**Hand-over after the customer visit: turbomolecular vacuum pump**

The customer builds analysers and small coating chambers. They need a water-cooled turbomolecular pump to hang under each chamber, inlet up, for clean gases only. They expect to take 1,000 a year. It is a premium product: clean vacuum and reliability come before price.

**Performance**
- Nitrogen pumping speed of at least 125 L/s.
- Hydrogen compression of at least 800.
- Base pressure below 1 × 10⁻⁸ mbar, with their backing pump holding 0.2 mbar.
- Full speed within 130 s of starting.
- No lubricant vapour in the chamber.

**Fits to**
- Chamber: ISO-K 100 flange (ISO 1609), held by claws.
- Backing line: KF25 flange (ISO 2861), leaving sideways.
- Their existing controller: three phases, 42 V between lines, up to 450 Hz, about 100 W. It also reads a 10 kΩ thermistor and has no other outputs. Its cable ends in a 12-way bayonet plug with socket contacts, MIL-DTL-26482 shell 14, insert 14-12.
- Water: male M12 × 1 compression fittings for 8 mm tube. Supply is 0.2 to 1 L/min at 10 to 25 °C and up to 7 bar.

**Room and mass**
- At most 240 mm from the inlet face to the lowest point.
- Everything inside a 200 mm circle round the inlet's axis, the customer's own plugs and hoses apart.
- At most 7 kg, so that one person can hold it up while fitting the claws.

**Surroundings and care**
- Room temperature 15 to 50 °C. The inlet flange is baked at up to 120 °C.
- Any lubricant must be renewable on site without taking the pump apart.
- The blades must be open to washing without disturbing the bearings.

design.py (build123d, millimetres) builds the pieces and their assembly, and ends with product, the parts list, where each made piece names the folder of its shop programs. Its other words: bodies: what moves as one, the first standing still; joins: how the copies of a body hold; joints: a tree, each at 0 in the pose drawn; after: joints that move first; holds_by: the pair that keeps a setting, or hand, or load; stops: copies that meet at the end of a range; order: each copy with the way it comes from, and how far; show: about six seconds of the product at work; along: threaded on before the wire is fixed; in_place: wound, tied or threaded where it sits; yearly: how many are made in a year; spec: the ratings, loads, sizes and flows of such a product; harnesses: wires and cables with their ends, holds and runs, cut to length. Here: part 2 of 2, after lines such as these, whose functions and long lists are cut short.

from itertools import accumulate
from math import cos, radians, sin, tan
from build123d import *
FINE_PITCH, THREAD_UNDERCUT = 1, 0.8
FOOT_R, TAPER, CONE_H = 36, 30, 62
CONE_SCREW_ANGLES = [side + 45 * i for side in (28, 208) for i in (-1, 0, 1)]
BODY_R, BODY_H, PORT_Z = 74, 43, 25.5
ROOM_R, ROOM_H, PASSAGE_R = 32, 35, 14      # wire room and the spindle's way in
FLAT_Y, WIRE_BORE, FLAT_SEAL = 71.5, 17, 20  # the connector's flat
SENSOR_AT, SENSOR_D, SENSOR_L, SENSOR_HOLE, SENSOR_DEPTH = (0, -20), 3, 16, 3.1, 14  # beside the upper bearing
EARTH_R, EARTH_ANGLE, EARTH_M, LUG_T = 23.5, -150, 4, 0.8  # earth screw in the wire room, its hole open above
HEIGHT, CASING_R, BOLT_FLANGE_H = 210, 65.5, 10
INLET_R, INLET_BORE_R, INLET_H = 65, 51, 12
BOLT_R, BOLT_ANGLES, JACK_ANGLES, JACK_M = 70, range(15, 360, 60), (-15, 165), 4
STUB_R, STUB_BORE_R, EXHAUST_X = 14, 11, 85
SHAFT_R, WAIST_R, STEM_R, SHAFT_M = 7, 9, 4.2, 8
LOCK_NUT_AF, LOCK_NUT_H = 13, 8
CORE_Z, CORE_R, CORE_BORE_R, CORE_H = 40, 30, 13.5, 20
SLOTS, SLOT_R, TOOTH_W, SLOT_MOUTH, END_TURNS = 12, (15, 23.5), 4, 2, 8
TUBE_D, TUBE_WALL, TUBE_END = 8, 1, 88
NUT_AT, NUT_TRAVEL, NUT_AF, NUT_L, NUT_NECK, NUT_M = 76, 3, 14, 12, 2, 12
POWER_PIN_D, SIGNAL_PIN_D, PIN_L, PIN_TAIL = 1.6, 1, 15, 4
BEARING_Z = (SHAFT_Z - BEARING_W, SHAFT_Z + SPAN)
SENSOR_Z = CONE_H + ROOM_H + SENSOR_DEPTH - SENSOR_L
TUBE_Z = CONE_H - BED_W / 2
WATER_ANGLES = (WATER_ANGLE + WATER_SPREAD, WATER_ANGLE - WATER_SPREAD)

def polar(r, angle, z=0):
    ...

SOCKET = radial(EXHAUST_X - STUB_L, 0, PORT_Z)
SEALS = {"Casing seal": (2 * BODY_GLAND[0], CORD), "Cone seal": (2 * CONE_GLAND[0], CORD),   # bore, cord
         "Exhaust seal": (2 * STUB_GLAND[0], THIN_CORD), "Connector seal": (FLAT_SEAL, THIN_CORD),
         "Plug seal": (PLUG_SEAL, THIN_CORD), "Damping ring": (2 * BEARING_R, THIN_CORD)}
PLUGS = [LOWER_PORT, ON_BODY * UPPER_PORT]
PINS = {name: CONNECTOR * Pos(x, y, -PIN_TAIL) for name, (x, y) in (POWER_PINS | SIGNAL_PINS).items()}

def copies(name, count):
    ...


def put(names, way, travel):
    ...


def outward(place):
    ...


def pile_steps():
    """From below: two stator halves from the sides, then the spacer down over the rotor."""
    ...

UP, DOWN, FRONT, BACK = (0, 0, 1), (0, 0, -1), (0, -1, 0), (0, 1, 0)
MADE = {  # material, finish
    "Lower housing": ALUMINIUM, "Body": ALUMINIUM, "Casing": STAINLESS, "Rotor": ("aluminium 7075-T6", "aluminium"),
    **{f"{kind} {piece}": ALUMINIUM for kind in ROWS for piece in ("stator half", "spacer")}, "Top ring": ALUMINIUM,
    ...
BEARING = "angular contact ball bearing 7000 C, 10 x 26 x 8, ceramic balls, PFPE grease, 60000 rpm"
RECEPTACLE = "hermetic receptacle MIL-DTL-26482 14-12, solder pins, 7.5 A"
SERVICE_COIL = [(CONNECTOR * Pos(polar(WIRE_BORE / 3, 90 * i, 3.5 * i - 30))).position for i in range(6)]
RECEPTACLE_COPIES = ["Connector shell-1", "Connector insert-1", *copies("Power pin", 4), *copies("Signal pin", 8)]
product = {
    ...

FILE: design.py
    "pieces": {
        **{name: {"folder": name.lower().replace(" ", "_"), "material": material, "finish": finish}
           for name, (material, finish) in MADE.items()},
        **{name: {"bought": f"ORING {bore:g}x{cord:g}", "material": "rubber FKM"} for name, (bore, cord) in SEALS.items()},
        "Bearing inner ring": {"bought": BEARING, "material": "stainless steel 440C", "finish": "steel", "grams": 5},
        "Bearing outer ring": {"bought": BEARING, "material": "stainless steel 440C", "finish": "steel", "grams": 12},
        **{name: {"bought": size, "material": "stainless steel 304", "finish": "stainless steel"} for name, size in {
            "Casing screw": "ISO4762 M4x20", "Cone screw": "ISO4762 M4x16", "Earth screw": "ISO4762 M4x10",
            "Connector screw": "ISO4762 M3x10"}.items()},
        **{name: {"bought": "all-metal lock nut ISO 10513 M8x1, silver plated", "material": "stainless steel 304", "finish": "silver",
                  "grams": 6, "threads": [{"male": False, "d": SHAFT_M, "pitch": FINE_PITCH, "from": [0, 0, 0], "to": [0, 0, LOCK_NUT_H]}]}
           for name in ("Rotor nut", "Shaft nut")},
        "Lock washer": {"bought": "ribbed lock washer 4.3 x 7 x 0.5", "material": "stainless spring steel 301",
                        "finish": "stainless steel", "grams": 0.1},
        "Connector shell": {"bought": RECEPTACLE, "material": "stainless steel 304", "finish": "nickel", "grams": 24},
        "Connector insert": {"bought": RECEPTACLE, "material": "glass", "finish": "#6f665e plastic", "grams": 3},
        "Power pin": {"bought": RECEPTACLE, "material": "nickel alloy Kovar", "finish": "gold", "grams": 0.25},
        "Signal pin": {"bought": RECEPTACLE, "material": "nickel alloy Kovar", "finish": "gold", "grams": 0.1},
        "Thermistor": {"bought": "NTC thermistor probe 10k, 3 x 16, PTFE leads", "material": "stainless steel 304",
                       "finish": "stainless steel", "grams": 0.5}},
    "bodies": {"frame": [],
               "rotor": ["Shaft-1", "Rotor-1", "Hub-1", "Rotor washer-1", "Rotor nut-1", "Shaft nut-1", "Magnet-1", "Sleeve-1",
                         *copies("Bearing inner ring", 2)],
               **{f"union {i + 1}": [nut] for i, nut in enumerate(copies("Union nut", 2))}},
    # The sleeve is shrunk on warm, and the winding is held by its impregnating resin
    "joins": [["Shaft-1", "Hub-1", "press"], ["Magnet-1", "Sleeve-1", "press"],
              *[["Shaft-1", inner, "press"] for inner in copies("Bearing inner ring", 2)],
              ["Magnet-1", "Shaft-1", "glue"], ["Winding-1", "Motor core-1", "glue"],   # low-outgassing epoxy
              ["Motor core-1", "Lower housing-1", "glue"], ["Thermistor-1", "Body-1", "glue"], ["Cooling loop-1", "Lower housing-1", "glue"],
              ["Exhaust stub-1", "Body-1", "glue"],  # locking compound in the thread, on the air side of the seal
              *[[olive, "Cooling loop-1", "crimp"] for olive in copies("Olive", 2)]],
    "joints": [{"name": "turbine", "type": "hinge", "on": "frame", "moves": "rotor", "at": [0, 0, BEARING_Z[1]], "axis": UP},
               *[{"name": f"union {i + 1}", "type": "turn-slide", "on": "frame", "moves": f"union {i + 1}", "range": [-NUT_TRAVEL, 0],
                  "holds_by": "hand", "at": polar(NUT_AT, angle, TUBE_Z), "axis": polar(1, angle)} for i, angle in enumerate(WATER_ANGLES)]],
    "stops": [{"joint": f"union {n}.slide", "at": at, "between": [f"Union nut-{n}", other]}
              for n in (1, 2) for at, other in ((0, f"Olive-{n}"), (-NUT_TRAVEL, "Body-1"))],
    # The leads are drawn out through the connector's bore before the cone is closed, and soldered outside
    "harnesses": [{
        "name": "Motor, earth and thermistor", "after": "Cone screw-1",
        "ends": {"motor": {"on": "Winding-1", "by": "lead", "at": [0, -sum(SLOT_R) / 2, CORE_Z + CORE_H + END_TURNS],
                           "out": UP, "row": [1, 0, 0], "pitch": 2},
                 "ntc": {"on": "Thermistor-1", "by": "lead", "at": [*SENSOR_AT, SENSOR_Z], "out": DOWN, "row": [1, 0, 0], "pitch": 1.2},
                 "earth": {"on": "Body-1", "by": f"ring M{EARTH_M}", "at": polar(EARTH_R, EARTH_ANGLE, CONE_H + ROOM_H),
                           "out": polar(1, EARTH_ANGLE + 90), "row": DOWN, "after": "Earth screw-1"},
                 "socket": {"on": "Connector insert-1", "by": "solder", "at": [0, PIN_TAIL - FLAT_Y, CONE_H + PORT_Z], "out": BACK,
                            "fitted_in_place": True, "pins": {name: PINS[name].position for name in "JKLMAH"}}},
        "holds": {"fork": {"at": [0, -ROOM_R - 4, CONE_H + PORT_Z], "along": FRONT}},
        "runs": [["motor", 32, "fork"], ["ntc", 27, "fork"], ["earth", 25, "fork"], ["fork", 68, *SERVICE_COIL, "socket"]],
        "wires": [["U", "motor.1", "socket.M", "AWG22 PTFE red", 2], ["V", "motor.2", "socket.L", "AWG22 PTFE yellow", 2],
                  ["W", "motor.3", "socket.K", "AWG22 PTFE blue", 2], ["PE", "earth.1", "socket.J", "AWG22 PTFE green-yellow"],
                  ["NTC+", "ntc.1", "socket.H", "AWG26 PTFE white", 0.001], ["NTC-", "ntc.2", "socket.A", "AWG26 PTFE black", 0.001]]}],
    "order": [
        {"put": ["Lower housing-1"]},
        put("Preload spring-1", UP, 80), put("Thrust ring-1", UP, 70), put("Damping ring-1", UP, 70),
        {"group": "motor", "steps": [{"put": ["Motor core-1"]}, {"put": ["Winding-1"], "in_place": "wound"}]},
        put("@motor", UP, 50), put("Cone seal-1", UP, 20),
        {"group": "cooler", "steps": [
            {"put": ["Cooling loop-1"]},
            *[put(f"{piece}-{i + 1}", polar(1, angle), 20) for i, angle in enumerate(WATER_ANGLES) for piece in ("Union nut", "Olive")]]},
        put("@cooler", UP, 30),
        {"group": "spindle", "steps": [
            {"put": ["Shaft-1"]},
            {"group": "magnet", "steps": [{"put": ["Sleeve-1"]}, put("Magnet-1", UP, 25)]},  # the sleeve is hot, and shrinks on
            put("@magnet", DOWN, 60),
            put(["Bearing inner ring-1", "Bearing outer ring-1"], DOWN, 20), put("Shaft nut-1", DOWN, 15),
            put(["Bearing inner ring-2", "Bearing outer ring-2"], UP, 105)]},
        {"group": "middle", "steps": [
            {"put": ["Body-1"]}, put("Thermistor-1", DOWN, 60), put("Lock washer-1", DOWN, 50), put("Earth screw-1", DOWN, 50),
            {"group": "exhaust", "steps": [{"put": ["Exhaust stub-1"]}, put("Exhaust seal-1", -outward(SOCKET), 10)]},
            put("@exhaust", outward(SOCKET), 20),
            put(["Damping ring-2", "Damping ring-3"], DOWN, 55), put("@spindle", DOWN, 150),
            put("Hub-1", UP, 100),  # pressed on while the shaft stands on its tail
            put("Rotor-1", UP, 100), put("Rotor washer-1", UP, 20), put("Rotor nut-1", UP, 15)]},
        # The rotor is balanced alone; before the stators go in, the whole spindle is trimmed by drilling nose and drum
        put("@middle", UP, 70), put(copies("Cone screw", len(CONE_SCREW_ANGLES)), DOWN, 25),
        put("Connector seal-1", FRONT, 10), put(RECEPTACLE_COPIES, FRONT, 15), put(copies("Connector screw", 4), FRONT, 25),
        *[put(f"{piece}-{i + 1}", outward(place), 30) for i, place in enumerate(PLUGS) for piece in ("Plug seal", "Grease plug")],
        put("Casing seal-1", UP, 100), *pile_steps(),
        put("Casing-1", UP, 105), put(copies("Casing screw", len(BOLT_ANGLES)), UP, 25)],
    "show": [{"move": {"turbine": 360}, "seconds": 2}, {"move": {"turbine": 2520}, "seconds": 4, "steady": True}],
    # It stands on its foot only on the bench; to run, it is clawed to a chamber by its inlet
    "spec": {
        "mates": [["Casing-1", "ISO-K100 flange", [0, 0, HEIGHT], UP],
                  ["Exhaust stub-1", "KF25 flange", [EXHAUST_X, 0, CONE_H + PORT_Z], [1, 0, 0]],
                  ["Union nut-1", "M12x1"], ["Union nut-2", "M12x1"], ["Connector shell-1", "MIL-DTL-26482 shell 14"]],
        "flows": [{"of": "water", "bar": 7, "bore": 4, "in": polar(TUBE_END - 2, WATER_ANGLES[0], TUBE_Z),
                   "out": polar(TUBE_END - 2, WATER_ANGLES[1], TUBE_Z)},
                  {"of": "nitrogen", "bar": -1, "bore": 20, "in": [INLET_BORE_R / 2, 0, HEIGHT - 2],
                   "out": [EXHAUST_X - 4, 0, CONE_H + PORT_Z]}],
        "loads": [{"in": "Cooling loop-1", "bar": 7}, {"in": "Casing-1", "bar": -1}],
        # Direct drive: 35 N mm of the motor against about 15 of gas and bearing drag
        "work": [{"drive": "turbine", "by": "motor", "out": "turbine", "travel": 360, "newtons": 15, "rated": 35}],
        # Pressure and bake hold for the inlet; body, cone and exhaust are at backing pressure and stay cool
        "vacuum": ["Casing-1", "Body-1", "Lower housing-1", "Exhaust stub-1"], "mbar": 1e-8, "bake_c": 120,
        "wetted": ["Cooling loop-1"], "range_c": [15, 50], "rpm": 27000, "volts": 42, "watts": 100,
        "size": [None, None, HEIGHT], "grams": 7000},
}
